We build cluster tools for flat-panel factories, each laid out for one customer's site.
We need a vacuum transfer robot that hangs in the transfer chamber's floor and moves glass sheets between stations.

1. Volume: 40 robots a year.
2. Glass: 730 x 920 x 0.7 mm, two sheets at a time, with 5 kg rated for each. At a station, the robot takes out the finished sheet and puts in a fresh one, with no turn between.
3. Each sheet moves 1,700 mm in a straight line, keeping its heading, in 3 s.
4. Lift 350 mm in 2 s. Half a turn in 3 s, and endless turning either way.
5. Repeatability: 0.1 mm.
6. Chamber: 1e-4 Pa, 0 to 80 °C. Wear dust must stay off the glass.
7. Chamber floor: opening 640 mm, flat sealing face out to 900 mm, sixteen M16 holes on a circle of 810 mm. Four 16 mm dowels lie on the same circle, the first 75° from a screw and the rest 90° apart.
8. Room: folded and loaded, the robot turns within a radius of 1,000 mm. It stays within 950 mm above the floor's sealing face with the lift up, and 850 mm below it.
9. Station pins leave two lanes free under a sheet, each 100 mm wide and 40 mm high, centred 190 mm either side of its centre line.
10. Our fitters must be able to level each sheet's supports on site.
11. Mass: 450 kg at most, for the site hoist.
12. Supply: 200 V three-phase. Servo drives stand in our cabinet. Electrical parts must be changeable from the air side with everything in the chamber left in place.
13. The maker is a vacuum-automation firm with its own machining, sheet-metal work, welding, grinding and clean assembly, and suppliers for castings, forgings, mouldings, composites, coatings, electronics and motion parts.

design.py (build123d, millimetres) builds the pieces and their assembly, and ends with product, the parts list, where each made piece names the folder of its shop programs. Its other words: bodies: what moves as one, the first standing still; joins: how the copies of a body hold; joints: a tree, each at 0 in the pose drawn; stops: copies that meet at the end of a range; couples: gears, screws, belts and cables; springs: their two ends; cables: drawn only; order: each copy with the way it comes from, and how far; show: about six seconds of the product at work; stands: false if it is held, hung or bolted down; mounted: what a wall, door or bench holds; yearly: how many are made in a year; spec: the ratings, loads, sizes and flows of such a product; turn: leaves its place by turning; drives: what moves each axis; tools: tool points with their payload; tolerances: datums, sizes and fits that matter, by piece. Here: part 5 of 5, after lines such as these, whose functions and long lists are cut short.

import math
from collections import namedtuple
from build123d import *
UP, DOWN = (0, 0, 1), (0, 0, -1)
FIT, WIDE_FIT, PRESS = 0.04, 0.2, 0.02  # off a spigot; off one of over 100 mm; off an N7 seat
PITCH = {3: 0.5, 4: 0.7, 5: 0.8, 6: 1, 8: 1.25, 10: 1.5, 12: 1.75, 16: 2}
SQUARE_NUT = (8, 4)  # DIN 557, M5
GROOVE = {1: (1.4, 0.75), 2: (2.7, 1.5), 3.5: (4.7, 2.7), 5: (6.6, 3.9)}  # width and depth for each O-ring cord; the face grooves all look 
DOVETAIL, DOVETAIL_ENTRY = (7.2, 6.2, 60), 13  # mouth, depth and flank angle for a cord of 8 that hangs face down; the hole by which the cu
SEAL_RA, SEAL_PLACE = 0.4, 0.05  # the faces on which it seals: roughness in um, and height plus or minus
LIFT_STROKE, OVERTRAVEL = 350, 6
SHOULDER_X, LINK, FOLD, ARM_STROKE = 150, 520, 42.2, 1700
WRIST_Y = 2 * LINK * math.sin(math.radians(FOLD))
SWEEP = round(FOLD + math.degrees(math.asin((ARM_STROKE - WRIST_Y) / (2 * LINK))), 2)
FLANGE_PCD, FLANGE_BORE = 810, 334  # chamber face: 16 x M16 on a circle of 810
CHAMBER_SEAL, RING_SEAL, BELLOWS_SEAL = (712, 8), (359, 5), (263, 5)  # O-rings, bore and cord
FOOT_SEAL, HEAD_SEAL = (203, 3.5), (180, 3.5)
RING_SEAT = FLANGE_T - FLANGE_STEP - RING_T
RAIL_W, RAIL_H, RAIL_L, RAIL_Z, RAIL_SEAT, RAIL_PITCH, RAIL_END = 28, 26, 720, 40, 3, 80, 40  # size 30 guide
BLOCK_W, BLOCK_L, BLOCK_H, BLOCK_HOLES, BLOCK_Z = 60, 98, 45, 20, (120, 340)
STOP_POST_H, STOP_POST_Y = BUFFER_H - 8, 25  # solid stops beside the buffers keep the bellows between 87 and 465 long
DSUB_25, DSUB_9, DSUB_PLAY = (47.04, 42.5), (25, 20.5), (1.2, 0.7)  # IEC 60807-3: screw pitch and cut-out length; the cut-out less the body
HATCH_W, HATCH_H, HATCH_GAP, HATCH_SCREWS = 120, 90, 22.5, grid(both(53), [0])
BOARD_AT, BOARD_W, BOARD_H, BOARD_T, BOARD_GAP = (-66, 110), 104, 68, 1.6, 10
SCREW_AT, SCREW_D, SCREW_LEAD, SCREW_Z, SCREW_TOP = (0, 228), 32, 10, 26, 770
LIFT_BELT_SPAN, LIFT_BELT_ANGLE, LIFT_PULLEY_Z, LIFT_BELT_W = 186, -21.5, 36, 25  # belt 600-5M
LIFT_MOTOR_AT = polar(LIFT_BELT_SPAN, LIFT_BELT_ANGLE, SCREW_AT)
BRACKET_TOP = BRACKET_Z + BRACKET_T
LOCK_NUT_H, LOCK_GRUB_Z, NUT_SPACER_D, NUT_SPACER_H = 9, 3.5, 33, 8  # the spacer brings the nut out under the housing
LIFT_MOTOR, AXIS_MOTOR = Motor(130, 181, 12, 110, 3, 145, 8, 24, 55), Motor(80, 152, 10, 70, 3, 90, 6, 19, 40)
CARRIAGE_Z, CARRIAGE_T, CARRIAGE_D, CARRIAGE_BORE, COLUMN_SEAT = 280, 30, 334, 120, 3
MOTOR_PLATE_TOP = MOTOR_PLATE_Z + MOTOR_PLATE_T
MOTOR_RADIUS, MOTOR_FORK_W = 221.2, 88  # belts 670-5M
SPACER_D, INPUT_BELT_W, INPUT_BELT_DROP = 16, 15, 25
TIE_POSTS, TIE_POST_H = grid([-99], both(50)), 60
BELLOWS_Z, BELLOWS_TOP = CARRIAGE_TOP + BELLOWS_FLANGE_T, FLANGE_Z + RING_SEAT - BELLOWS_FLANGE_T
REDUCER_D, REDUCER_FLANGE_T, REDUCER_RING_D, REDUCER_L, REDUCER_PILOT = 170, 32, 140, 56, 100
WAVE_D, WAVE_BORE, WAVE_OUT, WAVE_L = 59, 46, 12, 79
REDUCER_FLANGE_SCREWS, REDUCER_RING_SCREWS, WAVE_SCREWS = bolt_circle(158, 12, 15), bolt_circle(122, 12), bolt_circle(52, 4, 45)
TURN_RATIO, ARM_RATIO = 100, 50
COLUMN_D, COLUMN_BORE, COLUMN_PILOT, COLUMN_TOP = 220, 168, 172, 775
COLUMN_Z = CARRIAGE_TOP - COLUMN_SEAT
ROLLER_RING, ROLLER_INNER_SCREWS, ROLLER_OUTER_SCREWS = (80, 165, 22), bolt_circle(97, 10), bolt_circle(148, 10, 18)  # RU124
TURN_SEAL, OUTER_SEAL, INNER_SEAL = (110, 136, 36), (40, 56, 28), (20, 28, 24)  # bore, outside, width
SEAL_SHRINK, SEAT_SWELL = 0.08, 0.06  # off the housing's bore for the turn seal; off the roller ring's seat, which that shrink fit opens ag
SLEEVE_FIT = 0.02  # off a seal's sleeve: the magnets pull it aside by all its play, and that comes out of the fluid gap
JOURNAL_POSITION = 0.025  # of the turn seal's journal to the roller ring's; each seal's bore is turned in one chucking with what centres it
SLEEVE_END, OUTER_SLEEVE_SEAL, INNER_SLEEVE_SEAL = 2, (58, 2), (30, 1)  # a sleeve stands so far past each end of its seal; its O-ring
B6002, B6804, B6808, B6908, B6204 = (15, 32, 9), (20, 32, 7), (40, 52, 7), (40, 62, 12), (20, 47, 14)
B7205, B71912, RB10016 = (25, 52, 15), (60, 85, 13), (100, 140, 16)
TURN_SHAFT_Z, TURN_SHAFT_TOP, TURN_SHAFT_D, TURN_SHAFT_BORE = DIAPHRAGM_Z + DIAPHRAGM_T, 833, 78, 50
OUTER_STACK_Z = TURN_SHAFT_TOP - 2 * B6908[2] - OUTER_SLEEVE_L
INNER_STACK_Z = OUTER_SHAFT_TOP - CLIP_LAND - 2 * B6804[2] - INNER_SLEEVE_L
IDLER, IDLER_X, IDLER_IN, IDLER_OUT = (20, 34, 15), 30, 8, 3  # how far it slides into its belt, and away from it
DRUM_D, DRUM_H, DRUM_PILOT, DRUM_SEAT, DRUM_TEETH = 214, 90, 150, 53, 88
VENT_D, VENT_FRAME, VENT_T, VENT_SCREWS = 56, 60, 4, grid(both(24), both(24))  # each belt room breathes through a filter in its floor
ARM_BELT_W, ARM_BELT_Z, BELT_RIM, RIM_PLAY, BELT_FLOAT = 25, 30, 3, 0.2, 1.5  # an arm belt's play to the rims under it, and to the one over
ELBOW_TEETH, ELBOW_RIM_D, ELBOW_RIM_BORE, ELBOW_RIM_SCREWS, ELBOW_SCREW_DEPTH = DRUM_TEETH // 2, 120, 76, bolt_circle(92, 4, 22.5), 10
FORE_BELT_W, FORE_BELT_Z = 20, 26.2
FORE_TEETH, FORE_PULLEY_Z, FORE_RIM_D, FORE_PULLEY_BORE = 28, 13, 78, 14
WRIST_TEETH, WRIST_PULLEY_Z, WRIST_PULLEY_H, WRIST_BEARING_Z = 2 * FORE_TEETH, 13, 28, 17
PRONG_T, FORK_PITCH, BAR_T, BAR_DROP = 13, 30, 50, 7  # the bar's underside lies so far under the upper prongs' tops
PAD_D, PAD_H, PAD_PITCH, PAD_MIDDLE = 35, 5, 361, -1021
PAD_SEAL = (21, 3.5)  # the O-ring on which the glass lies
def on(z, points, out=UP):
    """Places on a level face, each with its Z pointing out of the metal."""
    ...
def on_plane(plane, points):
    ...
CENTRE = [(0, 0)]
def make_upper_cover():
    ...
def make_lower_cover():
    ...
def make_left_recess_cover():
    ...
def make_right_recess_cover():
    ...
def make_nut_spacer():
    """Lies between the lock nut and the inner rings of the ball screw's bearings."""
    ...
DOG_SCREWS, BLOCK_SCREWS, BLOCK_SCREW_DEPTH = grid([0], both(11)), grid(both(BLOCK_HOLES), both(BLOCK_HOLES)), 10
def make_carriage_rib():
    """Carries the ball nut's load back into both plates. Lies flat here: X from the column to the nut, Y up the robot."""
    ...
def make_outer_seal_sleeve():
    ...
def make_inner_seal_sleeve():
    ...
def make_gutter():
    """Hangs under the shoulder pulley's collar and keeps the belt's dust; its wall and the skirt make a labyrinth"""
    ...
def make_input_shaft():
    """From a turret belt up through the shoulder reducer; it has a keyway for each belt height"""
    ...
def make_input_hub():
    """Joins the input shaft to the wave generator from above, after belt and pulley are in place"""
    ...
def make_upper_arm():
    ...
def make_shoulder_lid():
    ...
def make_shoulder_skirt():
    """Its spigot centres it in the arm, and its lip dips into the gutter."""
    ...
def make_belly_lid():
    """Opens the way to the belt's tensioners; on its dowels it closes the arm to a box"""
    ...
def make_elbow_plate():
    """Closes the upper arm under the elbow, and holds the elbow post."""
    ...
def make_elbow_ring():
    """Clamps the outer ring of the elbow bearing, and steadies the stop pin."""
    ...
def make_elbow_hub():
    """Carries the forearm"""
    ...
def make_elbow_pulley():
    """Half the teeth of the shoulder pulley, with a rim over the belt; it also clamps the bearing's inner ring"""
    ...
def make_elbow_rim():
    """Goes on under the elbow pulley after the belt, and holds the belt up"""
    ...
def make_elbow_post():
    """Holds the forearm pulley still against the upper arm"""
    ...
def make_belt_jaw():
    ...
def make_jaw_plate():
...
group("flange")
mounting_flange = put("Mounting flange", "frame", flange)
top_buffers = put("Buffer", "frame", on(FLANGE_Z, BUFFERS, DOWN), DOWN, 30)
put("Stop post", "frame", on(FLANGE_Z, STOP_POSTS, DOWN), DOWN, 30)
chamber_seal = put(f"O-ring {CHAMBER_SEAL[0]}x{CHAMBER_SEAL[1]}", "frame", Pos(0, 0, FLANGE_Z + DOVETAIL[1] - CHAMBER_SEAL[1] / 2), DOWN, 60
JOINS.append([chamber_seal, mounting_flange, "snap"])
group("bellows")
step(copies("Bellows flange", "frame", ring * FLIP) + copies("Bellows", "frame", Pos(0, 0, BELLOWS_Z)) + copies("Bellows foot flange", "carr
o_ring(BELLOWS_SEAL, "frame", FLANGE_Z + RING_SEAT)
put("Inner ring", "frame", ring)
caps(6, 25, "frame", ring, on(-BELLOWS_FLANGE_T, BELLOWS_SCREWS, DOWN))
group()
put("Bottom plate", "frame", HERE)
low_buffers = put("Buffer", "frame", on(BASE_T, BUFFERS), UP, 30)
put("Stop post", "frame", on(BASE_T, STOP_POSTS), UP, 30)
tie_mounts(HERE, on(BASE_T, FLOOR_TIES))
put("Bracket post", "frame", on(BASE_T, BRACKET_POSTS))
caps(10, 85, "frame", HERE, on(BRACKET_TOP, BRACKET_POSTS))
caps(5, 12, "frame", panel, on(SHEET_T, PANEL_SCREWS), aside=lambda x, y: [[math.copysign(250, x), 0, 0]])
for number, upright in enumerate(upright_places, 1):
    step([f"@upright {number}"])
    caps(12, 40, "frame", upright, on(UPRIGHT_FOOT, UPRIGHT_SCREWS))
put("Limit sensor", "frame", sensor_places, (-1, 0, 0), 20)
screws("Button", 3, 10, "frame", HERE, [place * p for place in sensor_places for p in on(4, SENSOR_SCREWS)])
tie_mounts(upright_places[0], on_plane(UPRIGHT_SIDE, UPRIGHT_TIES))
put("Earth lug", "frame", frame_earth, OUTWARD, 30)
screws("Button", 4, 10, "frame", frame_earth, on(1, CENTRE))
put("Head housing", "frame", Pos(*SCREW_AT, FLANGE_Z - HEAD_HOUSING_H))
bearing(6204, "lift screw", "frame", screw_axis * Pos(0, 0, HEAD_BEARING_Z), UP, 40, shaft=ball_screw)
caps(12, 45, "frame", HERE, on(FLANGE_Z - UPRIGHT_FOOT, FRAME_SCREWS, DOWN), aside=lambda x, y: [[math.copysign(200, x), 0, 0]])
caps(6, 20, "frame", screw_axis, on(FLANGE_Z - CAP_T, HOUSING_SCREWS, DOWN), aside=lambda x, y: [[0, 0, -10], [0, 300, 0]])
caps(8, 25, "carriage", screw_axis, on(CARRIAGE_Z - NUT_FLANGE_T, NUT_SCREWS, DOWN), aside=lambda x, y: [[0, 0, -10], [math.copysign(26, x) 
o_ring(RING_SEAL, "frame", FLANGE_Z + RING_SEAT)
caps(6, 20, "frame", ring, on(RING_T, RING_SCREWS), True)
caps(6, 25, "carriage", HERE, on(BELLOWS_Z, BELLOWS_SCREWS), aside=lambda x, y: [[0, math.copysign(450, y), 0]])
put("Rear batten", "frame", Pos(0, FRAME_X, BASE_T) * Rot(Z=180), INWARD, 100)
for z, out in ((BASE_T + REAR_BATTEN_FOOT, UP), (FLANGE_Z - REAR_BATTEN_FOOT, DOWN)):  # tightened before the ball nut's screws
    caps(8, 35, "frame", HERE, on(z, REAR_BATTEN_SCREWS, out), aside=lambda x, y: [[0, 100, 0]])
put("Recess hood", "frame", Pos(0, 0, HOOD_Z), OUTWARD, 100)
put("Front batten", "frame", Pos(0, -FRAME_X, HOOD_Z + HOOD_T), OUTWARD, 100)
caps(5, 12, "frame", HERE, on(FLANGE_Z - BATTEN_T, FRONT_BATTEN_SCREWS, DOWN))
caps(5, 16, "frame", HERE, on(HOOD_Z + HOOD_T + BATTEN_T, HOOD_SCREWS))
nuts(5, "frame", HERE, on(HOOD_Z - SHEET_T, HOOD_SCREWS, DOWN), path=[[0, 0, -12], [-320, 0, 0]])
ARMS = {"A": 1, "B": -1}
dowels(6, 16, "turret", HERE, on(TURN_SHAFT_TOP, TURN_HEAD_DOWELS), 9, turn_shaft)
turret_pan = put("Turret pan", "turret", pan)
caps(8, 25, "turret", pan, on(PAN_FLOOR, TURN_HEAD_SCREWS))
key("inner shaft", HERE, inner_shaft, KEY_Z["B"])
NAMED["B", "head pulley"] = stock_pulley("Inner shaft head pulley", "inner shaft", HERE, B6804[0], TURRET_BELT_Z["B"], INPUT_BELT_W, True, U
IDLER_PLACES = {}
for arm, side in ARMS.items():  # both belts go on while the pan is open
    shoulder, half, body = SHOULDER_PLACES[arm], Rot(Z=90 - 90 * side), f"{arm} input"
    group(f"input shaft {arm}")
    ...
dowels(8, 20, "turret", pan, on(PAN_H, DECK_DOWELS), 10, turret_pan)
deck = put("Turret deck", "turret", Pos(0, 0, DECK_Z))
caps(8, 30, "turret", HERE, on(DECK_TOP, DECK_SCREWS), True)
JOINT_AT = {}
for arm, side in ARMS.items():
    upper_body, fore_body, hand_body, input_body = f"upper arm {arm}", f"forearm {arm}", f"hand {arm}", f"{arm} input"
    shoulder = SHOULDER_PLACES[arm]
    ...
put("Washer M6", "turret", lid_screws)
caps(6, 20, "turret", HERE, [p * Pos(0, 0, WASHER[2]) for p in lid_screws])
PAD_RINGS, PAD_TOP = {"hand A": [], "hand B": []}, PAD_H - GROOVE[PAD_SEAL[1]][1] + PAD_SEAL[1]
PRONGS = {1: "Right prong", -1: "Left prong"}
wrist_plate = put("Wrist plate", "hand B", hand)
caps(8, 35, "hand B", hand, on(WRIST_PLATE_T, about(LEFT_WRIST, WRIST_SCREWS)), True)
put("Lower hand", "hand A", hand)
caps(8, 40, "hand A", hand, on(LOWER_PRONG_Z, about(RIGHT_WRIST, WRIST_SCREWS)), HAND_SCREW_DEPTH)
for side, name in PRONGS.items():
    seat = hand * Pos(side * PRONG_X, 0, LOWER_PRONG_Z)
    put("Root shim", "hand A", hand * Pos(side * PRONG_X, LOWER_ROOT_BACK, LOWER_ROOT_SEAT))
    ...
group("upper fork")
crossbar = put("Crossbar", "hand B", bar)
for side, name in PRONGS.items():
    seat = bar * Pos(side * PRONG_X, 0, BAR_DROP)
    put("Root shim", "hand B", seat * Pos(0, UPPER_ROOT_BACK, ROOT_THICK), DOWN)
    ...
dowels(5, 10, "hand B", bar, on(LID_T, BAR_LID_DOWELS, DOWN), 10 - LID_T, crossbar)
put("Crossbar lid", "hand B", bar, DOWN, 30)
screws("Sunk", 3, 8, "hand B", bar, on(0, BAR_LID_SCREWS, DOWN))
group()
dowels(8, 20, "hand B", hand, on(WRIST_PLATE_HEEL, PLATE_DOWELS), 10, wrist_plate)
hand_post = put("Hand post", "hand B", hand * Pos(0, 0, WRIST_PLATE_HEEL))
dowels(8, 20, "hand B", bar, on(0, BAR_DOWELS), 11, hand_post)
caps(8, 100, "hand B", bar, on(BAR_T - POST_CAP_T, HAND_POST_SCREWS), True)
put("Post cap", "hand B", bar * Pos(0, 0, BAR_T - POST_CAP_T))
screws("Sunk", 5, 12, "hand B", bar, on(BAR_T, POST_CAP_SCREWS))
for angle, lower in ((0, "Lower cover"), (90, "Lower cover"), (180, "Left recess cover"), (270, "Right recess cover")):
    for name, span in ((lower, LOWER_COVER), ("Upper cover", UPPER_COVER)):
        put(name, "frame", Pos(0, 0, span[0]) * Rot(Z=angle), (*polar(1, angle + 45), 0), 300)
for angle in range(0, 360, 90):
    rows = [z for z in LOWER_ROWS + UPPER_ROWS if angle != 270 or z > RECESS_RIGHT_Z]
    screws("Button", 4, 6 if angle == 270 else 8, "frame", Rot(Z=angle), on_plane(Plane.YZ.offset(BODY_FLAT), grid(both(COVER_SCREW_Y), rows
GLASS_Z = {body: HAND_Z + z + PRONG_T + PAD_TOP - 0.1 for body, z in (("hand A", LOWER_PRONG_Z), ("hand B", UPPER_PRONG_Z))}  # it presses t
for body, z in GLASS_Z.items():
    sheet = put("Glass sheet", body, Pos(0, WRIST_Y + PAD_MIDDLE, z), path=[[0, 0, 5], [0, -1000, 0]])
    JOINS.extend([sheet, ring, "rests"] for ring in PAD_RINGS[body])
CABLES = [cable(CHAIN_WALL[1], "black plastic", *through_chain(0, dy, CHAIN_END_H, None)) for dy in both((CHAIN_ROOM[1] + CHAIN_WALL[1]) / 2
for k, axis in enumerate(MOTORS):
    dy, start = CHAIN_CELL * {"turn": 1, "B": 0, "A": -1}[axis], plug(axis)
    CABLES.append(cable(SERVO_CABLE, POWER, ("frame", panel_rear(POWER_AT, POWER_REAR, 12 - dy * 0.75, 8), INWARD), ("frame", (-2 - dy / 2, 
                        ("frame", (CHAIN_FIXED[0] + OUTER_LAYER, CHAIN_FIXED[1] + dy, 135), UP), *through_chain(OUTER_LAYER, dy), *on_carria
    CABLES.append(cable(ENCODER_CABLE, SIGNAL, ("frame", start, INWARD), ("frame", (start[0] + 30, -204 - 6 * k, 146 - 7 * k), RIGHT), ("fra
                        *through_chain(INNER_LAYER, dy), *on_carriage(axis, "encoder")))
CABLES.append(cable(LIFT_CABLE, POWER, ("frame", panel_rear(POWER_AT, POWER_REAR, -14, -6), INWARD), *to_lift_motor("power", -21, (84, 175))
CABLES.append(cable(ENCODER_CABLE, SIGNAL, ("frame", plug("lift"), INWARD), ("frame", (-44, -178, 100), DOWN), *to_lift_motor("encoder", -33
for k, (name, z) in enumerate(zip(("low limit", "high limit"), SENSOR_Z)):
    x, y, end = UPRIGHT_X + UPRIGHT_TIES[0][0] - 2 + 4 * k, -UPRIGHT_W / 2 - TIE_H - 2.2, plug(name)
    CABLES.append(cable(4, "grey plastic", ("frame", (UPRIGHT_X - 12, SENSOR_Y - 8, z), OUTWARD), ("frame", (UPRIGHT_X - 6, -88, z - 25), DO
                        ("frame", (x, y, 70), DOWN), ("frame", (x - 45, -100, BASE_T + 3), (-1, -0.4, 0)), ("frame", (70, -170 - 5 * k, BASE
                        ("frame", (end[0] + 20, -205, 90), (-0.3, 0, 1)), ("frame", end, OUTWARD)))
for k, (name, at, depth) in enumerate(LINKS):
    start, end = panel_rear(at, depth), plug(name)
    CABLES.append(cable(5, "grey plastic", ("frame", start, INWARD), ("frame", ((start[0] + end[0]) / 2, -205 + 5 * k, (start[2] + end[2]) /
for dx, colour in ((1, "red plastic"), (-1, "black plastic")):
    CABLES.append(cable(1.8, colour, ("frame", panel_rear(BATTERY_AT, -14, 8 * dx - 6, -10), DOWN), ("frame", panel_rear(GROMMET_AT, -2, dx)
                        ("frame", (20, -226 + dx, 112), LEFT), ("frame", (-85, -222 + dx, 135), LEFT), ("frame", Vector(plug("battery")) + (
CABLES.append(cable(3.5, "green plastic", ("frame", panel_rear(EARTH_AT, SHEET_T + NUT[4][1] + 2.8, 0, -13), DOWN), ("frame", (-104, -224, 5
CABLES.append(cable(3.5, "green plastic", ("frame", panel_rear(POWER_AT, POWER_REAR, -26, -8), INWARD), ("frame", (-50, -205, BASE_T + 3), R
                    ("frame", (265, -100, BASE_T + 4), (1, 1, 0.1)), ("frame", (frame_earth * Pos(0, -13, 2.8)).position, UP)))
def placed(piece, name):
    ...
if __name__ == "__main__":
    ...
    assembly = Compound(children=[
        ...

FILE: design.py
        *placed(make_input_shaft(), "Input shaft"),  # Input shaft
        *placed(make_input_hub(), "Input hub"),  # Input hub
        *placed(make_belt_jaw(), "Belt jaw"),  # Belt jaw
        *placed(make_jaw_plate(), "Jaw plate"),  # Jaw plate
        *placed(make_forearm_jaw(), "Forearm jaw"),  # Forearm jaw
        *placed(make_forearm_jaw_plate(), "Forearm jaw plate"),  # Forearm jaw plate
        *placed(make_elbow_hub(), "Elbow hub"),  # Elbow hub
        *placed(make_elbow_plate(), "Elbow plate"),  # Elbow plate
        *placed(make_elbow_post(), "Elbow post"),  # Elbow post
        *placed(make_upper_arm(), "Upper arm"),  # Upper arm
        *placed(make_elbow_ring(), "Elbow ring"),  # Elbow ring
        *placed(make_elbow_pulley(), "Elbow pulley"),  # Elbow pulley
        *placed(make_shoulder_skirt(), "Shoulder skirt"),  # Shoulder skirt
        *placed(make_forearm(), "Forearm"),  # Forearm
        *placed(make_wrist_post(), "Wrist post"),  # Wrist post
        *placed(make_wrist_pulley(), "Wrist pulley"),  # Wrist pulley
        *placed(make_wrist_retainer(), "Wrist retainer"),  # Wrist retainer
        *placed(make_wrist_flange(), "Wrist flange"),  # Wrist flange
        *placed(make_shoulder_lid(), "Shoulder lid"),  # Shoulder lid
        *placed(make_belly_lid(), "Belly lid"),  # Belly lid
        *placed(make_forearm_pulley(), "Forearm pulley"),  # Forearm pulley
        *placed(make_forearm_lid(), "Forearm lid"),  # Forearm lid
        *placed(make_jaw_lid(), "Jaw lid"),  # Jaw lid
        *placed(make_elbow_cap(), "Elbow cap"),  # Elbow cap
        *placed(make_lower_hand(), "Lower hand"),  # Lower hand
        *placed(make_wrist_plate(), "Wrist plate"),  # Wrist plate
        *placed(make_lower_root(), "Lower root"),  # Lower root
        *placed(make_root_shim(), "Root shim"),  # Root shim
        *placed(make_gutter(), "Gutter"),  # Gutter
        *placed(make_pad(), "Pad"),  # Pad
        *placed(make_crossbar_lid(), "Crossbar lid"),  # Crossbar lid
        *placed(make_crossbar(), "Crossbar"),  # Crossbar
        *placed(make_upper_root(), "Upper root"),  # Upper root
        *placed(make_hand_post(), "Hand post"),  # Hand post
        *placed(make_post_cap(), "Post cap"),  # Post cap
        *placed(make_lower_cover(), "Lower cover"),  # Lower cover
        *placed(make_upper_cover(), "Upper cover"),  # Upper cover
        *placed(make_left_recess_cover(), "Left recess cover"),  # Left recess cover
        *placed(make_right_recess_cover(), "Right recess cover"),  # Right recess cover
        *placed(make_carriage_rib(), "Carriage rib"),  # Carriage rib
        *placed(make_nut_spacer(), "Nut spacer"),  # Nut spacer
        *placed(make_outer_seal_sleeve(), "Outer seal sleeve"),  # Outer seal sleeve
        *placed(make_inner_seal_sleeve(), "Inner seal sleeve"),  # Inner seal sleeve
        *placed(make_elbow_rim(), "Elbow rim"),  # Elbow rim
        *placed(make_forearm_rim(), "Forearm rim"),  # Forearm rim
        *placed(make_right_prong(), "Right prong"),  # Right prong
        *placed(make_left_prong(), "Left prong"),  # Left prong
        *placed(make_vent_filter(), "Vent filter"),  # Vent filter
        *placed(make_square_nut(), "Square nut"),  # Square nut
        *placed(make_o_ring(OUTER_SLEEVE_SEAL), "O-ring 58x2"),  # O-ring 58x2
        *placed(make_o_ring(INNER_SLEEVE_SEAL), "O-ring 30x1"),  # O-ring 30x1
        *placed(make_bearing_ring(B6804, True), "Bearing 6804 inner"),  # Bearing 6804 inner
        *placed(make_bearing_ring(B6804, False), "Bearing 6804 outer"),  # Bearing 6804 outer
        *placed(make_fluid_seal(INNER_SEAL, 6), "Inner fluid seal"),  # Inner fluid seal
        *placed(make_circlip(), "Circlip"),  # Circlip
        *placed(make_fluid_seal(TURN_SEAL, 4), "Turn fluid seal"),  # Turn fluid seal
        *placed(make_roller_ring(True), "Roller ring inner"),  # Roller ring inner
        *placed(make_roller_ring(False), "Roller ring outer"),  # Roller ring outer
        *placed(make_bearing_ring(B6908, True), "Bearing 6908 inner"),  # Bearing 6908 inner
        *placed(make_bearing_ring(B6908, False), "Bearing 6908 outer"),  # Bearing 6908 outer
        *placed(make_fluid_seal(OUTER_SEAL, 6), "Outer fluid seal"),  # Outer fluid seal
        *placed(make_bearing_ring(B6808, True), "Bearing 6808 inner"),  # Bearing 6808 inner
        *placed(make_bearing_ring(B6808, False), "Bearing 6808 outer"),  # Bearing 6808 outer
        *placed(make_o_ring(HEAD_SEAL), "O-ring 180x3.5"),  # O-ring 180x3.5
        *placed(make_motor_case(AXIS_MOTOR), "Axis motor"),  # Axis motor
        *placed(make_motor_shaft(AXIS_MOTOR), "Axis motor shaft"),  # Axis motor shaft
        *placed(make_stock_pulley(30, AXIS_MOTOR.shaft, INPUT_BELT_W), "Motor pulley"),  # Motor pulley
        *placed(make_hexagon(7, TIE_POST_H, 4, 8), "Tie post"),  # Tie post
        *placed(make_guide_block(), "Guide block"),  # Guide block

        *placed(make_chain_end(), "Chain end"),  # Chain end
        *placed(make_o_ring(FOOT_SEAL), "O-ring 203x3.5"),  # O-ring 203x3.5
        *placed(make_reducer_case(), "Turn flexspline"),  # Turn flexspline
        *placed(make_reducer_ring(), "Turn circular spline"),  # Turn circular spline
        *placed(make_wave_generator(), "Turn wave generator"),  # Turn wave generator
        *placed(make_stock_pulley(60, 42, INPUT_BELT_W, held_by="bolts"), "Turn pulley"),  # Turn pulley
        *placed(make_stock_pulley(60, 40, INPUT_BELT_W, held_by="clamp"), "Outer shaft foot pulley"),  # Outer shaft foot pulley
        *placed(make_key(), "Key 6x6x20"),  # Key 6x6x20
        *placed(make_stock_pulley(60, 20, INPUT_BELT_W), "Inner shaft foot pulley"),  # Inner shaft foot pulley
        *placed(make_washer(), "Washer M6"),  # Washer M6
        *placed(make_belt((60, 30), 5, MOTOR_RADIUS, INPUT_BELT_W), "Input belt"),  # Input belt
        *placed(make_motor_case(LIFT_MOTOR), "Lift motor"),  # Lift motor
        *placed(make_motor_shaft(LIFT_MOTOR), "Lift motor shaft"),  # Lift motor shaft
        *placed(make_stock_pulley(30, LIFT_MOTOR.shaft, LIFT_BELT_W), "Lift motor pulley"),  # Lift motor pulley
        *placed(make_bearing_ring(B7205, True), "Bearing 7205 inner"),  # Bearing 7205 inner
        *placed(make_bearing_ring(B7205, False), "Bearing 7205 outer"),  # Bearing 7205 outer
        *placed(make_ball_screw(), "Ball screw"),  # Ball screw
        *placed(make_ball_nut(), "Ball nut"),  # Ball nut
        *placed(make_lock_nut(), "Lock nut"),  # Lock nut
        *placed(make_stock_pulley(60, 20, LIFT_BELT_W), "Screw pulley"),  # Screw pulley
        *placed(make_nut(8), "Nut M8"),  # Nut M8
        *placed(make_belt((60, 30), 5, LIFT_BELT_SPAN, LIFT_BELT_W), "Lift belt"),  # Lift belt
        *placed(make_power_housing(), "Power housing"),  # Power housing
        *placed(make_power_insert(), "Power insert"),  # Power insert
        *placed(make_nut(4), "Nut M4"),  # Nut M4
        *placed(make_round_socket(), "Round socket"),  # Round socket
        *placed(make_dsub(DSUB_25), "Encoder socket"),  # Encoder socket
        *placed(make_dsub(DSUB_9), "Service socket"),  # Service socket
        *placed(make_hexagon(4.75, 5, 3, 5), "Jack post"),  # Jack post
        *placed(make_earth_lug(), "Earth lug"),  # Earth lug
        *placed(make_grommet(), "Grommet"),  # Grommet
        *placed(make_battery(), "Battery"),  # Battery
        *placed(make_hexagon(5.5, HATCH_GAP, 3, 5), "Cover spacer"),  # Cover spacer
        *placed(make_hexagon(5.5, BOARD_GAP, 3, 5), "Board spacer"),  # Board spacer
        *placed(make_rail(), "Rail"),  # Rail
        *placed(make_buffer(), "Buffer"),  # Buffer
        *placed(make_hexagon(13, STOP_POST_H, 8, 10), "Stop post"),  # Stop post
        *placed(make_o_ring(CHAMBER_SEAL), "O-ring 712x8"),  # O-ring 712x8
        *placed(make_bellows_flange(True), "Bellows flange"),  # Bellows flange
        *placed(make_bellows_flange(False), "Bellows foot flange"),  # Bellows foot flange
        *placed(make_bellows(), "Bellows"),  # Bellows
        *placed(make_o_ring(BELLOWS_SEAL), "O-ring 263x5"),  # O-ring 263x5
        *placed(make_tie_mount(), "Tie mount"),  # Tie mount
        *placed(make_limit_sensor(), "Limit sensor"),  # Limit sensor
        *placed(make_bearing_ring(B6204, True), "Bearing 6204 inner"),  # Bearing 6204 inner
        *placed(make_bearing_ring(B6204, False), "Bearing 6204 outer"),  # Bearing 6204 outer
        *placed(make_o_ring(RING_SEAL), "O-ring 359x5"),  # O-ring 359x5
        *placed(make_nut(5), "Nut M5"),  # Nut M5
        *placed(make_stock_pulley(40, 40, INPUT_BELT_W, held_by="clamp"), "Outer shaft head pulley"),  # Outer shaft head pulley
        *placed(make_stock_pulley(40, 20, INPUT_BELT_W), "Inner shaft head pulley"),  # Inner shaft head pulley
        *placed(make_belt((40, 40), 5, SHOULDER_X, INPUT_BELT_W), "Turret belt"),  # Turret belt
        *placed(make_bearing_ring(B6002, True), "Bearing 6002 inner"),  # Bearing 6002 inner
        *placed(make_bearing_ring(B6002, False), "Bearing 6002 outer"),  # Bearing 6002 outer
        *placed(make_idler_hub(), "Idler hub"),  # Idler hub
        *placed(make_bearing_ring(IDLER, False), "Idler roller"),  # Idler roller
        *placed(make_reducer_case(), "Shoulder flexspline"),  # Shoulder flexspline
        *placed(make_reducer_ring(), "Shoulder circular spline"),  # Shoulder circular spline
        *placed(make_wave_generator(), "Shoulder wave generator"),  # Shoulder wave generator
        *placed(make_stock_pulley(40, 20, INPUT_BELT_W, rims=1), "Input pulley"),  # Input pulley
        *placed(make_nut(6), "Nut M6"),  # Nut M6
        *placed(make_belt((DRUM_TEETH, ELBOW_TEETH), 8, LINK, ARM_BELT_W), "Upper arm belt"),  # Upper arm belt
        *placed(make_bearing_ring(RB10016, True), "Bearing RB10016 inner"),  # Bearing RB10016 inner
        *placed(make_bearing_ring(RB10016, False), "Bearing RB10016 outer"),  # Bearing RB10016 outer
        *placed(make_belt((FORE_TEETH, WRIST_TEETH), 8, LINK, FORE_BELT_W), "Forearm belt"),  # Forearm belt
        *placed(make_bearing_ring(B71912, True), "Bearing 71912 inner"),  # Bearing 71912 inner
        *placed(make_bearing_ring(B71912, False), "Bearing 71912 outer"),  # Bearing 71912 outer
        *placed(make_o_ring(PAD_SEAL), "O-ring 21x3.5"),  # O-ring 21x3.5
        *placed(make_glass(), "Glass sheet"),  # Glass sheet
        *placed(make_cap_screw(6, 16), "Alloy screw M6x16"),  # Alloy screw M6x16
        *placed(make_cap_screw(6, 30), "Alloy screw M6x30"),  # Alloy screw M6x30
        *placed(make_cap_screw(6, 65), "Alloy screw M6x65"),  # Alloy screw M6x65
        *placed(make_button_screw(3, 6), "Button screw M3x6"),  # Button screw M3x6
        *placed(make_button_screw(3, 10), "Button screw M3x10"),  # Button screw M3x10
        *placed(make_button_screw(4, 6), "Button screw M4x6"),  # Button screw M4x6
        *placed(make_button_screw(4, 8), "Button screw M4x8"),  # Button screw M4x8
        *placed(make_button_screw(4, 10), "Button screw M4x10"),  # Button screw M4x10
        *placed(make_button_screw(4, 12), "Button screw M4x12"),  # Button screw M4x12
        *placed(make_cap_screw(4, 14), "Cap screw M4x14"),  # Cap screw M4x14
        *placed(make_cap_screw(4, 55), "Cap screw M4x55"),  # Cap screw M4x55
        *placed(make_cap_screw(5, 12), "Cap screw M5x12"),  # Cap screw M5x12
        *placed(make_cap_screw(5, 16), "Cap screw M5x16"),  # Cap screw M5x16
        *placed(make_cap_screw(5, 20), "Cap screw M5x20"),  # Cap screw M5x20
        *placed(make_cap_screw(5, 25), "Cap screw M5x25"),  # Cap screw M5x25
        *placed(make_cap_screw(5, 45), "Cap screw M5x45"),  # Cap screw M5x45
        *placed(make_cap_screw(6, 20), "Cap screw M6x20"),  # Cap screw M6x20
        *placed(make_cap_screw(6, 25), "Cap screw M6x25"),  # Cap screw M6x25
        *placed(make_cap_screw(6, 35), "Cap screw M6x35"),  # Cap screw M6x35
        *placed(make_cap_screw(6, 45), "Cap screw M6x45"),  # Cap screw M6x45
        *placed(make_cap_screw(6, 55), "Cap screw M6x55"),  # Cap screw M6x55
        *placed(make_cap_screw(6, 65), "Cap screw M6x65"),  # Cap screw M6x65
        *placed(make_cap_screw(6, 80), "Cap screw M6x80"),  # Cap screw M6x80
        *placed(make_cap_screw(6, 100), "Cap screw M6x100"),  # Cap screw M6x100
        *placed(make_cap_screw(8, 25), "Cap screw M8x25"),  # Cap screw M8x25
        *placed(make_cap_screw(8, 30), "Cap screw M8x30"),  # Cap screw M8x30
        *placed(make_cap_screw(8, 35), "Cap screw M8x35"),  # Cap screw M8x35
        *placed(make_cap_screw(8, 40), "Cap screw M8x40"),  # Cap screw M8x40
        *placed(make_cap_screw(8, 55), "Cap screw M8x55"),  # Cap screw M8x55
        *placed(make_cap_screw(8, 100), "Cap screw M8x100"),  # Cap screw M8x100
        *placed(make_cap_screw(10, 35), "Cap screw M10x35"),  # Cap screw M10x35
        *placed(make_cap_screw(10, 85), "Cap screw M10x85"),  # Cap screw M10x85
        *placed(make_cap_screw(10, 130), "Cap screw M10x130"),  # Cap screw M10x130
        *placed(make_cap_screw(12, 40), "Cap screw M12x40"),  # Cap screw M12x40
        *placed(make_cap_screw(12, 45), "Cap screw M12x45"),  # Cap screw M12x45
        *placed(make_set_screw(5, 8), "Set screw M5x8"),  # Set screw M5x8
        *placed(make_sunk_screw(3, 8), "Sunk screw M3x8"),  # Sunk screw M3x8
        *placed(make_sunk_screw(3, 10), "Sunk screw M3x10"),  # Sunk screw M3x10
        *placed(make_sunk_screw(3, 16), "Sunk screw M3x16"),  # Sunk screw M3x16
        *placed(make_sunk_screw(4, 10), "Sunk screw M4x10"),  # Sunk screw M4x10
        *placed(make_sunk_screw(4, 12), "Sunk screw M4x12"),  # Sunk screw M4x12
        *placed(make_sunk_screw(4, 16), "Sunk screw M4x16"),  # Sunk screw M4x16
        *placed(make_sunk_screw(4, 20), "Sunk screw M4x20"),  # Sunk screw M4x20
        *placed(make_sunk_screw(5, 12), "Sunk screw M5x12"),  # Sunk screw M5x12
        *placed(make_sunk_screw(5, 16), "Sunk screw M5x16"),  # Sunk screw M5x16
        *placed(make_sunk_screw(5, 20), "Sunk screw M5x20"),  # Sunk screw M5x20
        *placed(make_sunk_screw(5, 25), "Sunk screw M5x25"),  # Sunk screw M5x25
        *placed(make_sunk_screw(6, 20), "Sunk screw M6x20"),  # Sunk screw M6x20
        *placed(make_sunk_screw(8, 20), "Sunk screw M8x20"),  # Sunk screw M8x20
        *placed(make_dowel(5, 10), "Dowel 5x10"),  # Dowel 5x10
        *placed(make_dowel(5, 12), "Dowel 5x12"),  # Dowel 5x12
        *placed(make_dowel(6, 16), "Dowel 6x16"),  # Dowel 6x16
        *placed(make_dowel(6, 30), "Dowel 6x30"),  # Dowel 6x30
        *placed(make_dowel(8, 20), "Dowel 8x20"),  # Dowel 8x20
        *placed(make_dowel(12, 28), "Dowel 12x28"),  # Dowel 12x28
    ])


def made(material, finish, *names):
    return {name: {"folder": name.lower().replace(" ", "_"), "material": material, "finish": finish} for name in names}


def bought(what, finish, material, **parts):
    """Each part of a bought unit with its grams."""
    return {name.replace("_", " "): {"bought": what, "finish": finish, "material": material, "grams": grams} for name, grams in parts.items()}


def thread_list(places, m, depth):
    return [{"male": False, "d": m, "pitch": PITCH[m], "from": list(p.position), "to": list((p * Pos(0, 0, -depth)).position)} for p in places]


ALUMINIUM, STAINLESS, STEEL = "aluminium 6061-T6", "stainless steel 304", "mild steel S235"
PIECES = {
    **made(ALUMINIUM, "aluminium", "Mounting flange", "Inner ring", "Upright", "Rear batten", "Lift bracket", "Bracket post", "Screw housing", "Screw cap", "Head housing", "Carriage plate", "Motor plate",
           "Cheek", "Motor slide", "Short spacer", "Long spacer", "Column", "Seal housing", "Drive flange", "Turret pan", "Turret deck", "Turret lid", "Upper arm", "Shoulder lid",
           "Shoulder skirt", "Belly lid", "Elbow plate", "Elbow ring", "Belt jaw", "Forearm", "Elbow cap", "Jaw lid", "Forearm lid",
           "Wrist flange", "Lower hand", "Wrist plate", "Hand post", "Crossbar", "Post cap", "Upper root", "Lower root", "Short idler post", "Tall idler post", "Forearm jaw", "Input hub",
           "Jaw plate", "Forearm jaw plate", "Carriage rib", "Gutter", "Crossbar lid"),
    **made(ALUMINIUM, "nickel", "Shoulder pulley", "Elbow pulley", "Forearm pulley", "Wrist pulley"),  # plated, so that the belts wear no aluminium off their teeth
    **made(STAINLESS, "stainless steel", "Upper cover", "Lower cover", "Left recess cover", "Right recess cover", "Front batten", "Connector panel", "Battery cover",
           "Elbow hub", "Elbow post", "Wrist post", "Wrist retainer", "Input shaft", "Diaphragm ring", "Diaphragm washer", "Nut spacer", "Outer seal sleeve", "Inner seal sleeve", "Elbow rim", "Forearm rim"),
    **made("stainless steel 420", "stainless steel", "Turn shaft", "Outer shaft", "Inner shaft"),
    **made(STEEL, "black paint", "Bottom plate", "Recess hood"),
    **made(STEEL, "zinc steel", "Limit dog"),
    **made(ALUMINIUM, "#b9b498 anodised aluminium", "Pad"),
    **made("FR4", "green", "Junction board"),
    **made("stainless spring steel 301", "stainless steel", "Diaphragm"),
    **made("stainless steel 430", "stainless steel", "Block shim", "Root shim"),
    **bought("AC servo motor 1.5 kW 200 V 7.2 N m at 2000 rpm, 3000 rpm at most, 130 mm flange, with 24 V brake and absolute encoder", "black paint", "steel", Lift_motor=6900, Lift_motor_shaft=2400),
    **bought("AC servo motor 750 W 200 V 2.4 N m 3000 rpm, 80 mm flange, with 24 V brake and absolute encoder", "black paint", "steel", Axis_motor=3000, Axis_motor_shaft=800),
    **bought(f"strain wave reducer, hollow, size 40, {TURN_RATIO}:1, with crossed-roller bearing", "steel", "steel", Turn_flexspline=2200, Turn_circular_spline=2200, Turn_wave_generator=1000),
    **bought(f"strain wave reducer, hollow, size 40, {ARM_RATIO}:1, with crossed-roller bearing, PFPE grease", "steel", "steel",
             Shoulder_flexspline=2200, Shoulder_circular_spline=2200, Shoulder_wave_generator=1000),
    **bought("ground ball screw 32 x 10 with flanged nut, ends machined", "steel", "steel", Ball_screw=4100, Ball_nut=1100),
    **bought("linear ball guide size 30, rail 720 with two blocks", "steel", "steel", Rail=3200, Guide_block=900),
    **bought("crossed-roller bearing RU124 80 x 165 x 22", "steel", "steel", Roller_ring_inner=1050, Roller_ring_outer=1550),
    **bought("crossed-roller bearing RB10016 100 x 140 x 16, preloaded", "steel", "steel", Bearing_RB10016_inner=370, Bearing_RB10016_outer=460),
    **bought("edge-welded bellows 240 x 280 with flanges, 85 to 465 long", "stainless steel", "stainless steel 316", Bellows=5200, Bellows_flange=4300, Bellows_foot_flange=4450),
    **bought("magnetic-fluid seal cartridge 110 x 136 x 36 with O-ring", "dark grey paint", "stainless steel 420", Turn_fluid_seal=1250),
    **bought("magnetic-fluid seal cartridge 40 x 56 x 28, six poles, SmCo magnets, with O-ring", "dark grey paint", "stainless steel 420", Outer_fluid_seal=230),
    **bought("magnetic-fluid seal cartridge 20 x 28 x 24, six poles, SmCo magnets, with O-ring", "dark grey paint", "stainless steel 420", Inner_fluid_seal=50),
    **bought("timing pulley 5M, 30 teeth, 15 wide, bore 19 with keyway", "aluminium", "aluminium", Motor_pulley=110),
    **bought("timing pulley 5M, 30 teeth, 25 wide, bore 24 with keyway", "aluminium", "aluminium", Lift_motor_pulley=130),
    **bought("timing pulley 5M, 60 teeth, 25 wide, bore 20 with keyway", "aluminium", "aluminium", Screw_pulley=580),
    **bought("timing pulley 5M, 60 teeth, 15 wide, bore 42 with four bolt holes and a centring collar", "aluminium", "aluminium", Turn_pulley=420),
    **bought("timing pulley 5M, 60 teeth, 15 wide, bore 40 with clamp hub", "aluminium", "aluminium", Outer_shaft_foot_pulley=370),
    **bought("timing pulley 5M, 60 teeth, 15 wide, bore 20 with keyway", "aluminium", "aluminium", Inner_shaft_foot_pulley=400),
    **bought("timing pulley 5M, 40 teeth, 15 wide, bore 40 with clamp hub", "aluminium", "aluminium", Outer_shaft_head_pulley=150),
    **bought("timing pulley 5M, 40 teeth, 15 wide, bore 20 with keyway", "aluminium", "aluminium", Inner_shaft_head_pulley=180),
    **bought("timing pulley 5M, 40 teeth, 15 wide, one rim, bore 20 with keyway", "aluminium", "aluminium", Input_pulley=175),
    **bought("timing belt 670-5M-15", "black rubber", "rubber CR", Input_belt=40),
    **bought("timing belt 600-5M-25", "black rubber", "rubber CR", Lift_belt=60),
    **bought("timing belt 500-5M-15, vacuum grade", "black rubber", "rubber FKM", Turret_belt=40),
    **bought("timing belt 8M-25, open, two lengths of 1544 in all, reinforced steel cords for 5 kN, vacuum grade", "black rubber", "rubber FKM", Upper_arm_belt=300),
    **bought("timing belt 8M-20, open, two lengths of 1344 in all, steel cords, vacuum grade", "black rubber", "rubber FKM", Forearm_belt=200),
    **bought("lock nut KMK5 with locking insert, M25 x 1.5", "steel", "steel", Lock_nut=25),
    **bought("internal circlip DIN 472 32 x 1.2", "stainless steel", "stainless spring steel 301", Circlip=2),
    **bought("parallel key DIN 6885 6 x 6 x 20", "steel", "stainless steel 304", Key_6x6x20=5),
    **bought("rubber buffer 30 x 40, 90 Shore A, with M8 stud", "black rubber", "rubber NBR", Buffer=45),
    **bought("inductive limit sensor 24 V 10 mA, 4 mm range", "yellow plastic", "PBT-GF30", Limit_sensor=20),
    **bought("modular heavy-duty connector size 10B, 400 V, 3 poles of 40 A, 16 of 16 A and earth, with lever", "light grey paint", "aluminium", Power_housing=150, Power_insert=70),
    **bought("round connector MIL-DTL-5015 shell 14S, insert 14S-6, 6 poles", "grey paint", "aluminium", Round_socket=20),
    **bought("D-sub connector, 25 poles", "zinc steel", "steel", Encoder_socket=14),
    **bought("D-sub connector, 9 poles", "zinc steel", "steel", Service_socket=7),
    **bought("lithium thionyl chloride primary battery 3.6 V 2 Ah in holder, with fuse", "black plastic", "ABS", Battery=30),
    **bought("end bracket of a divided cable chain 25 x 50 inside, R75, with strain relief", "black plastic", "PA6-GF30", Chain_end=20),
    **bought("grommet 5 x 8 x 3", "black rubber", "rubber EPDM", Grommet=1),
    **bought("earth ring terminal M4", "tin", "copper", Earth_lug=1),
    **bought("hexagon spacer M3 x 22.5, male and female", "nickel", "brass", Cover_spacer=5),
    **bought("hexagon spacer M3 x 10, male and female", "nickel", "brass", Board_spacer=2),
    **bought("hexagon spacer M4 x 60, male and female", "nickel", "brass", Tie_post=18),
    **bought("hexagon spacer M8 x 32, male and female", "zinc steel", "steel", Stop_post=38),
    **bought("D-sub jack post M3 x 5", "nickel", "brass", Jack_post=1),
    **bought("screw-down cable tie mount", "white plastic", "PA6", Tie_mount=2),
    **bought("belt idler 34 x 15 for M6, on two ball bearings, PFPE grease", "stainless steel", "stainless steel 420", Idler_hub=54, Idler_roller=38),
    **bought("carbon-fibre fork prong for glass handling, right, 1306 x 78 x 13, high-modulus, vacuum grade", "#55554f plastic", "carbon fibre", Right_prong=1320),
    **bought("carbon-fibre fork prong for glass handling, left, 1306 x 78 x 13, high-modulus, vacuum grade", "#55554f plastic", "carbon fibre", Left_prong=1320),
    **bought("framed vent filter 60 x 60, stainless mesh 20 um", "stainless steel", "stainless steel 316", Vent_filter=38),
    **bought("square nut DIN 557 M5", "stainless steel", STAINLESS, Square_nut=1.4),
    **bought("glass substrate 730 x 920 x 0.7", "clear", "glass", Glass_sheet=1110),
}
# Every bearing on the vacuum side is stainless and has PFPE grease; they are named by their sizes alone
for number, size, grams in ((6808, B6808, 32), (6908, B6908, 110), (7205, B7205, 130), (71912, B71912, 190)):
    kind = "deep-groove" if number < 7000 else "angular-contact"
    PIECES |= bought(f"{kind} ball bearing {number}, {size[0]} x {size[1]} x {size[2]}", "steel", "steel", **{f"Bearing {number} inner": 0.4 * grams, f"Bearing {number} outer": 0.6 * grams})
# Screws are A2-70: vented and tightened to torque on the vacuum side, with thread-locking compound on the air side; all are drawn solid
STANDARDS = {"Cap screw": "ISO4762", "Alloy screw": "ISO4762", "Sunk screw": "ISO10642", "Button screw": "ISO7380", "Set screw": "ISO4026",
             "Dowel": "ISO2338", "Nut": "ISO4032", "Washer": "ISO7089"}
for name in PLACES:
    kind, _, size = name.rpartition(" ")
    if kind == "Alloy screw":  # class 12.9, where the turn's torque passes by friction
        PIECES[name] = {"bought": f"{STANDARDS[kind]} {size}", "finish": "blackened steel", "material": "alloy steel 42CrMo4"}
    elif kind in STANDARDS and name not in PIECES:
        PIECES[name] = {"bought": f"{STANDARDS[kind]} {size}", "finish": "stainless steel", "material": STAINLESS}
    elif kind == "O-ring":
        PIECES[name] = {"bought": f"ORING {size}", "finish": "black rubber", "material": "rubber FKM"}
    elif kind in ("Bearing 6002", "Bearing 6804", "Bearing 6204"):
        PIECES[name] = {"bought": kind.upper()}
# The tensioners' draw screws are threaded to the head, since their lock nuts run on the upper half
PIECES |= bought("socket cap screw M5 x 45, fully threaded", "stainless steel", STAINLESS, Cap_screw_M5x45=8)
PIECES["Cap screw M5x45"]["threads"] = [{"male": True, "d": 5, "pitch": PITCH[5], "from": [0, 0, 0], "to": [0, 0, -45]}]
PIECES["Glass sheet"]["prop"] = True
PIECES["Circlip"]["flexible"] = True
PIECES["Power insert"]["finish"] = "#c8c8e6 plastic"
PIECES["Lift motor shaft"]["finish"] = PIECES["Axis motor shaft"]["finish"] = "steel"
PIECES["Guide block"]["threads"] = thread_list(on_plane(RAIL_TOP.offset(BLOCK_H - RAIL_H), BLOCK_SCREWS), 8, 12)
PIECES["Ball screw"]["threads"] = [{"male": True, "d": 25, "pitch": 1.5, "from": [0, 0, LOCK_THREAD[0]], "to": [0, 0, LOCK_THREAD[1]]}]
PIECES["Lock nut"]["threads"] = [{"male": False, "d": 25, "pitch": 1.5, "from": [0, 0, 0], "to": [0, 0, LOCK_NUT_H]}]
PIECES["Square nut"]["threads"] = thread_list(on(SQUARE_NUT[1], CENTRE), 5, SQUARE_NUT[1])

PIECES["Vent filter"]["threads"] = thread_list(on(VENT_T, VENT_SCREWS), 3, VENT_T)
for side, name in PRONGS.items():
    PIECES[name]["threads"] = thread_list(on(PRONG_T, prong_pads(side)), 4, PRONG_T)
PIECES["Buffer"]["threads"] = [{"male": True, "d": 8, "pitch": PITCH[8], "from": [0, 0, 0], "to": [0, 0, -10]}]
for name, length, m, stud in (("Cover spacer", HATCH_GAP, 3, 5), ("Board spacer", BOARD_GAP, 3, 5), ("Jack post", 5, 3, 5), ("Tie post", TIE_POST_H, 4, 8), ("Stop post", STOP_POST_H, 8, 10)):
    PIECES[name]["threads"] = thread_list(on(length, CENTRE), m, min(7, length - 1)) + [{"male": True, "d": m, "pitch": PITCH[m], "from": [0, 0, 0], "to": [0, 0, -stud]}]
for kind in ("Turn", "Shoulder"):
    PIECES[f"{kind} circular spline"]["threads"] = thread_list(on(REDUCER_L, REDUCER_RING_SCREWS), 6, 12)
    PIECES[f"{kind} wave generator"]["threads"] = thread_list(on(WAVE_L - WAVE_OUT, WAVE_SCREWS) + on(-WAVE_OUT, WAVE_SCREWS, DOWN), 4, 12)
for name, bore, width in (("Motor pulley", AXIS_MOTOR.shaft, INPUT_BELT_W), ("Lift motor pulley", LIFT_MOTOR.shaft, LIFT_BELT_W), ("Screw pulley", 20, LIFT_BELT_W), ("Input pulley", 20, INPUT_BELT_W),
                          ("Inner shaft foot pulley", 20, INPUT_BELT_W), ("Inner shaft head pulley", 20, INPUT_BELT_W)):
    PIECES[name]["threads"] = thread_list([set_screw_place(PULLEY_HUB_D["key"] / 2, width)], 5, (PULLEY_HUB_D["key"] - bore) / 2)
for end in ("foot", "head"):
    PIECES[f"Outer shaft {end} pulley"]["threads"] = thread_list([CLAMP_THREAD[0]], 5, 16)


def hinge(name, on_body, moves, at, axis=UP, **words):
    return {"name": name, "type": "hinge", "on": on_body, "moves": moves, "at": list(at), "axis": list(axis), **words}


def belted(follows, drive, wheels, belt, ratio):
    return {"follows": follows, "drive": drive, "between": list(wheels), "belt": belt, "ratio": ratio}


JOINTS = [
    # The working stroke is 0 to 350; the range runs on to the buffers
    {"name": "lift", "type": "slide", "on": "frame", "moves": "carriage", "at": [0, 0, CARRIAGE_Z], "axis": list(UP), "range": [-OVERTRAVEL, LIFT_STROKE + OVERTRAVEL]},
    hinge("turn", "carriage", "turret", (0, 0, COLUMN_TOP)),
    hinge("lift screw", "frame", "lift screw", (*SCREW_AT, BRACKET_TOP)),
    hinge("lift motor", "frame", "lift motor", (*LIFT_MOTOR_AT, BRACKET_TOP)),
    hinge("turn input", "carriage", "turn input", (0, 0, MOTOR_PLATE_TOP)),
    *[hinge(f"{axis} motor", "carriage", f"{axis} motor", place.position) for axis, place in MOTOR_PLACES.items()],
    hinge("outer shaft", "turret", "outer shaft", (0, 0, OUTER_STACK_Z)),
    # The inner shaft's bearings sit in the outer shaft; its angle is counted from the turret, as its belt sees it
    hinge("inner shaft", "turret", "inner shaft", (0, 0, INNER_STACK_Z)),
]
COUPLES = [
    {"follows": "lift screw", "drive": "lift", "ratio": -360 / SCREW_LEAD, "between": [ball_screw, ball_nut], "unit": True},
    belted("lift motor", "lift screw", (NAMED["lift", "motor pulley"], NAMED["lift", "pulley"]), NAMED["lift", "input belt"], 2),
    {"follows": "turn input", "drive": "turn", "ratio": -TURN_RATIO, "between": [NAMED["turn", "reducer"][2], NAMED["turn", "reducer"][0]], "unit": True},
    belted("turn motor", "turn input", (NAMED["turn", "motor pulley"], NAMED["turn", "pulley"]), NAMED["turn", "input belt"], 2),
]
# Ratings: motor torque x belt x reducer at 70% efficiency (90% on the ball screw); peaks are three times that at most, and within the gearing's limits.
# With the chamber pumped down, air pushes the column up with 5.3 kN: the lift then holds 2.9 kN downward, in air 2.4 kN upward.
DRIVES = [
    {"joint": "lift", "by": NAMED["lift", "motor"], "rated": 8100, "peak": 20000, "speed": 250, "brake": True},
    {"joint": "turn", "by": NAMED["turn", "motor"], "rated": 335, "peak": 738, "speed": 90, "brake": True},
]
for (arm, side), shaft in zip(ARMS.items(), ("outer shaft", "inner shaft")):
    shoulder_at, elbow_at, wrist_at = JOINT_AT[arm]
    JOINTS += [
        hinge(f"shoulder {arm}", "turret", f"upper arm {arm}", shoulder_at, (0, 0, -side), range=[0, SWEEP]),
        # Elbow and wrist take their ranges from the shoulder; the elbow's pin stops the arm 2 degrees past each end
        hinge(f"elbow {arm}", f"upper arm {arm}", f"forearm {arm}", elbow_at, (0, 0, -side)),
        hinge(f"wrist {arm}", f"forearm {arm}", f"hand {arm}", wrist_at, (0, 0, -side)),
        hinge(f"{arm} input", "turret", f"{arm} input", shoulder_at),
        hinge(f"{arm} idler", "turret", f"{arm} idler", IDLER_PLACES[arm].position),
    ]
    COUPLES += [  # each link is a carrier: its belt rolls round a pulley that is fast to the body before it
        belted(f"elbow {arm}", f"shoulder {arm}", (NAMED[arm, "elbow pulley"], NAMED[arm, "shoulder pulley"]), NAMED[arm, "arm belt"], -DRUM_TEETH / ELBOW_TEETH),
        belted(f"wrist {arm}", f"elbow {arm}", (NAMED[arm, "wrist pulley"], NAMED[arm, "forearm pulley"]), NAMED[arm, "forearm belt"], -FORE_TEETH / WRIST_TEETH),
        {"follows": f"{arm} input", "drive": f"shoulder {arm}", "ratio": -side * (ARM_RATIO + 1), "between": [NAMED[arm, "reducer"][2], NAMED[arm, "reducer"][1]], "unit": True},
        belted(shaft, f"{arm} input", (NAMED[arm, "head pulley"], NAMED[arm, "input pulley"]), NAMED[arm, "turret belt"], 1),
        belted(f"{arm} motor", shaft, (NAMED[arm, "motor pulley"], NAMED[arm, "pulley"]), NAMED[arm, "input belt"], 2),
    ]
    DRIVES.append({"joint": f"shoulder {arm}", "by": NAMED[arm, "motor"], "rated": 170, "peak": 510, "speed": 176, "brake": True, "with": "turn"})

# Where two or more dowels share a joint, their holes go through one piece, and are drilled and reamed with both pieces aligned and screwed together
REAMED_TOGETHER = [
    ["Bottom plate", "Upright"], ["Carriage plate", "Cheek"], ["Motor plate", "Cheek"], ["Motor plate", "Carriage rib"],
    ["Diaphragm ring", "Diaphragm"], ["Diaphragm ring", "Drive flange"], ["Diaphragm", "Drive flange"], ["Diaphragm", "Turn shaft"],
    ["Turret pan", "Turn shaft"], ["Turret deck", "Turret pan"], ["Belly lid", "Upper arm"], ["Jaw lid", "Forearm"], ["Forearm lid", "Forearm"],
    ["Hand post", "Wrist plate"], ["Hand post", "Crossbar"], ["Crossbar lid", "Crossbar"],
]


def seal_face(seal, z):
    """A face on which a static vacuum seal lies is polished along the ring."""
    return {"at": [0, sum(seal) / 2, z], "place": SEAL_PLACE, "ra": SEAL_RA}


def seal_fit(d, z, size, **more):
    """A diameter that centres a fluid seal's poles on its shaft."""
    return {"at": [0, d / 2, z], "size": size, **more}


def sleeve_fits(seal, d):
    lands = [seal_fit(d - SLEEVE_FIT, z, "js7") for z in (SLEEVE_END, SLEEVE_END + seal[2])]
    return {"features": [*lands, seal_fit(seal[1] - PRESS, SLEEVE_END, "JS7")]}


TOLERANCES = {
    "together": REAMED_TOGETHER,
    "Mounting flange": {"features": [seal_face(CHAMBER_SEAL, DOVETAIL[1]), seal_face(RING_SEAL, RING_SEAT - GROOVE[RING_SEAL[1]][1])]},
    "Inner ring": {"features": [seal_face(RING_SEAL, 0)]},
    "Carriage plate": {"features": [seal_face(FOOT_SEAL, CARRIAGE_T - COLUMN_SEAT - GROOVE[FOOT_SEAL[1]][1]), seal_face(BELLOWS_SEAL, CARRIAGE_T - GROOVE[BELLOWS_SEAL[1]][1])]},
    "Column": {"features": [seal_face(FOOT_SEAL, 0), seal_face(HEAD_SEAL, COLUMN_TOP - COLUMN_Z - GROOVE[HEAD_SEAL[1]][1])]},
    "Seal housing": {"features": [seal_face(HEAD_SEAL, 0), seal_fit(ROLLER_RING[1] - SEAT_SWELL, -3, "JS7"), seal_fit(TURN_SEAL[1] - SEAL_SHRINK, TURN_SEAL[2] / 2, "JS7")]},
    "Turn shaft": {"features": [seal_fit(TURN_SEAL[0] - FIT, COLUMN_TOP + TURN_SEAL[2] / 2 - TURN_SHAFT_Z, "js7", position=JOURNAL_POSITION)]},
    "Outer seal sleeve": sleeve_fits(OUTER_SEAL, B6908[1]),
    "Inner seal sleeve": sleeve_fits(INNER_SEAL, B6804[1]),
}

product = {
    "name": "Twin-arm vacuum transfer robot",
    "yearly": 40,
    "pieces": PIECES,
    "bodies": BODIES,
    "joins": JOINS,
    "joints": JOINTS,
    "couples": COUPLES,
    "drives": DRIVES,
    "stops": [{"joint": "lift", "at": -OVERTRAVEL, "between": [cheeks[0], low_buffers[1]]},
              {"joint": "lift", "at": LIFT_STROKE + OVERTRAVEL, "between": [cheeks[0], top_buffers[1]]}],
    "springs": [{"copy": "Bellows-1", "from": ["carriage", [0, 0, BELLOWS_Z]], "to": ["frame", [0, 0, BELLOWS_TOP]]}],
    "tools": [{"on": PAD_RINGS[body][1], "at": [0, WRIST_Y + PAD_MIDDLE, z], "payload_kg": 5} for body, z in GLASS_Z.items()],
    # Supplies, all from the separate controller, which has the breaker and fuses, and whose two-channel stop button cuts the four drives and drops the brakes:
    #   200 V three-phase from the lift drive, 9.4 A (24 A peak): the power connector's 40 A poles, cable 4 x 2.5 mm2 with brake pair, lift motor
    #   200 V three-phase from the turn, A and B drives, 4.8 A each (14.4 A peak): nine of its 16 A poles, cables 4 x 1 mm2 with brake pair through the chain, axis motors
    #   24 V, 2.1 A from the drives' brake outputs: five more poles, the same cables, four spring-applied brakes
    #   5 V, 0.8 A from the drives: two 25-pole sockets, junction board, four encoder cables (three through the chain), absolute encoders
    #   3.6 V, 0.2 mA from the battery behind the small cover: junction board, the same encoder cables; the 9-pole socket takes a spare while it is changed
    #   24 V, 30 mA from the controller's inputs: round socket, junction board, two limit sensors
    #   Earth: power connector, a stud on the connector panel, a lug on an upright for frame and covers, and the fourth core to each motor
    "cables": CABLES,
    "order": ORDER + MAIN,
    "tolerances": TOLERANCES,
    "show": [
        {"move": {"shoulder A": SWEEP}, "seconds": 1.5},
        {"move": {"lift": 60}, "seconds": 0.4},
        {"move": {"shoulder A": 0}, "seconds": 1.5},
        {"move": {"turn": 90, "lift": LIFT_STROKE}, "seconds": 1.4},
        {"move": {"shoulder B": SWEEP}, "seconds": 1.5},
        {"move": {"lift": LIFT_STROKE - 60}, "seconds": 0.4},
        {"move": {"shoulder B": 0}, "seconds": 1.5},
        {"move": {"turn": 0, "lift": 0}, "seconds": 1.4},
    ],
    "stands": False,
    "mounted": ["Mounting flange-1"],
    "spec": {"grams": 385000, "volts": 200, "mates": [["Mounting flange-1", f"PCD {FLANGE_PCD}"]]},
}
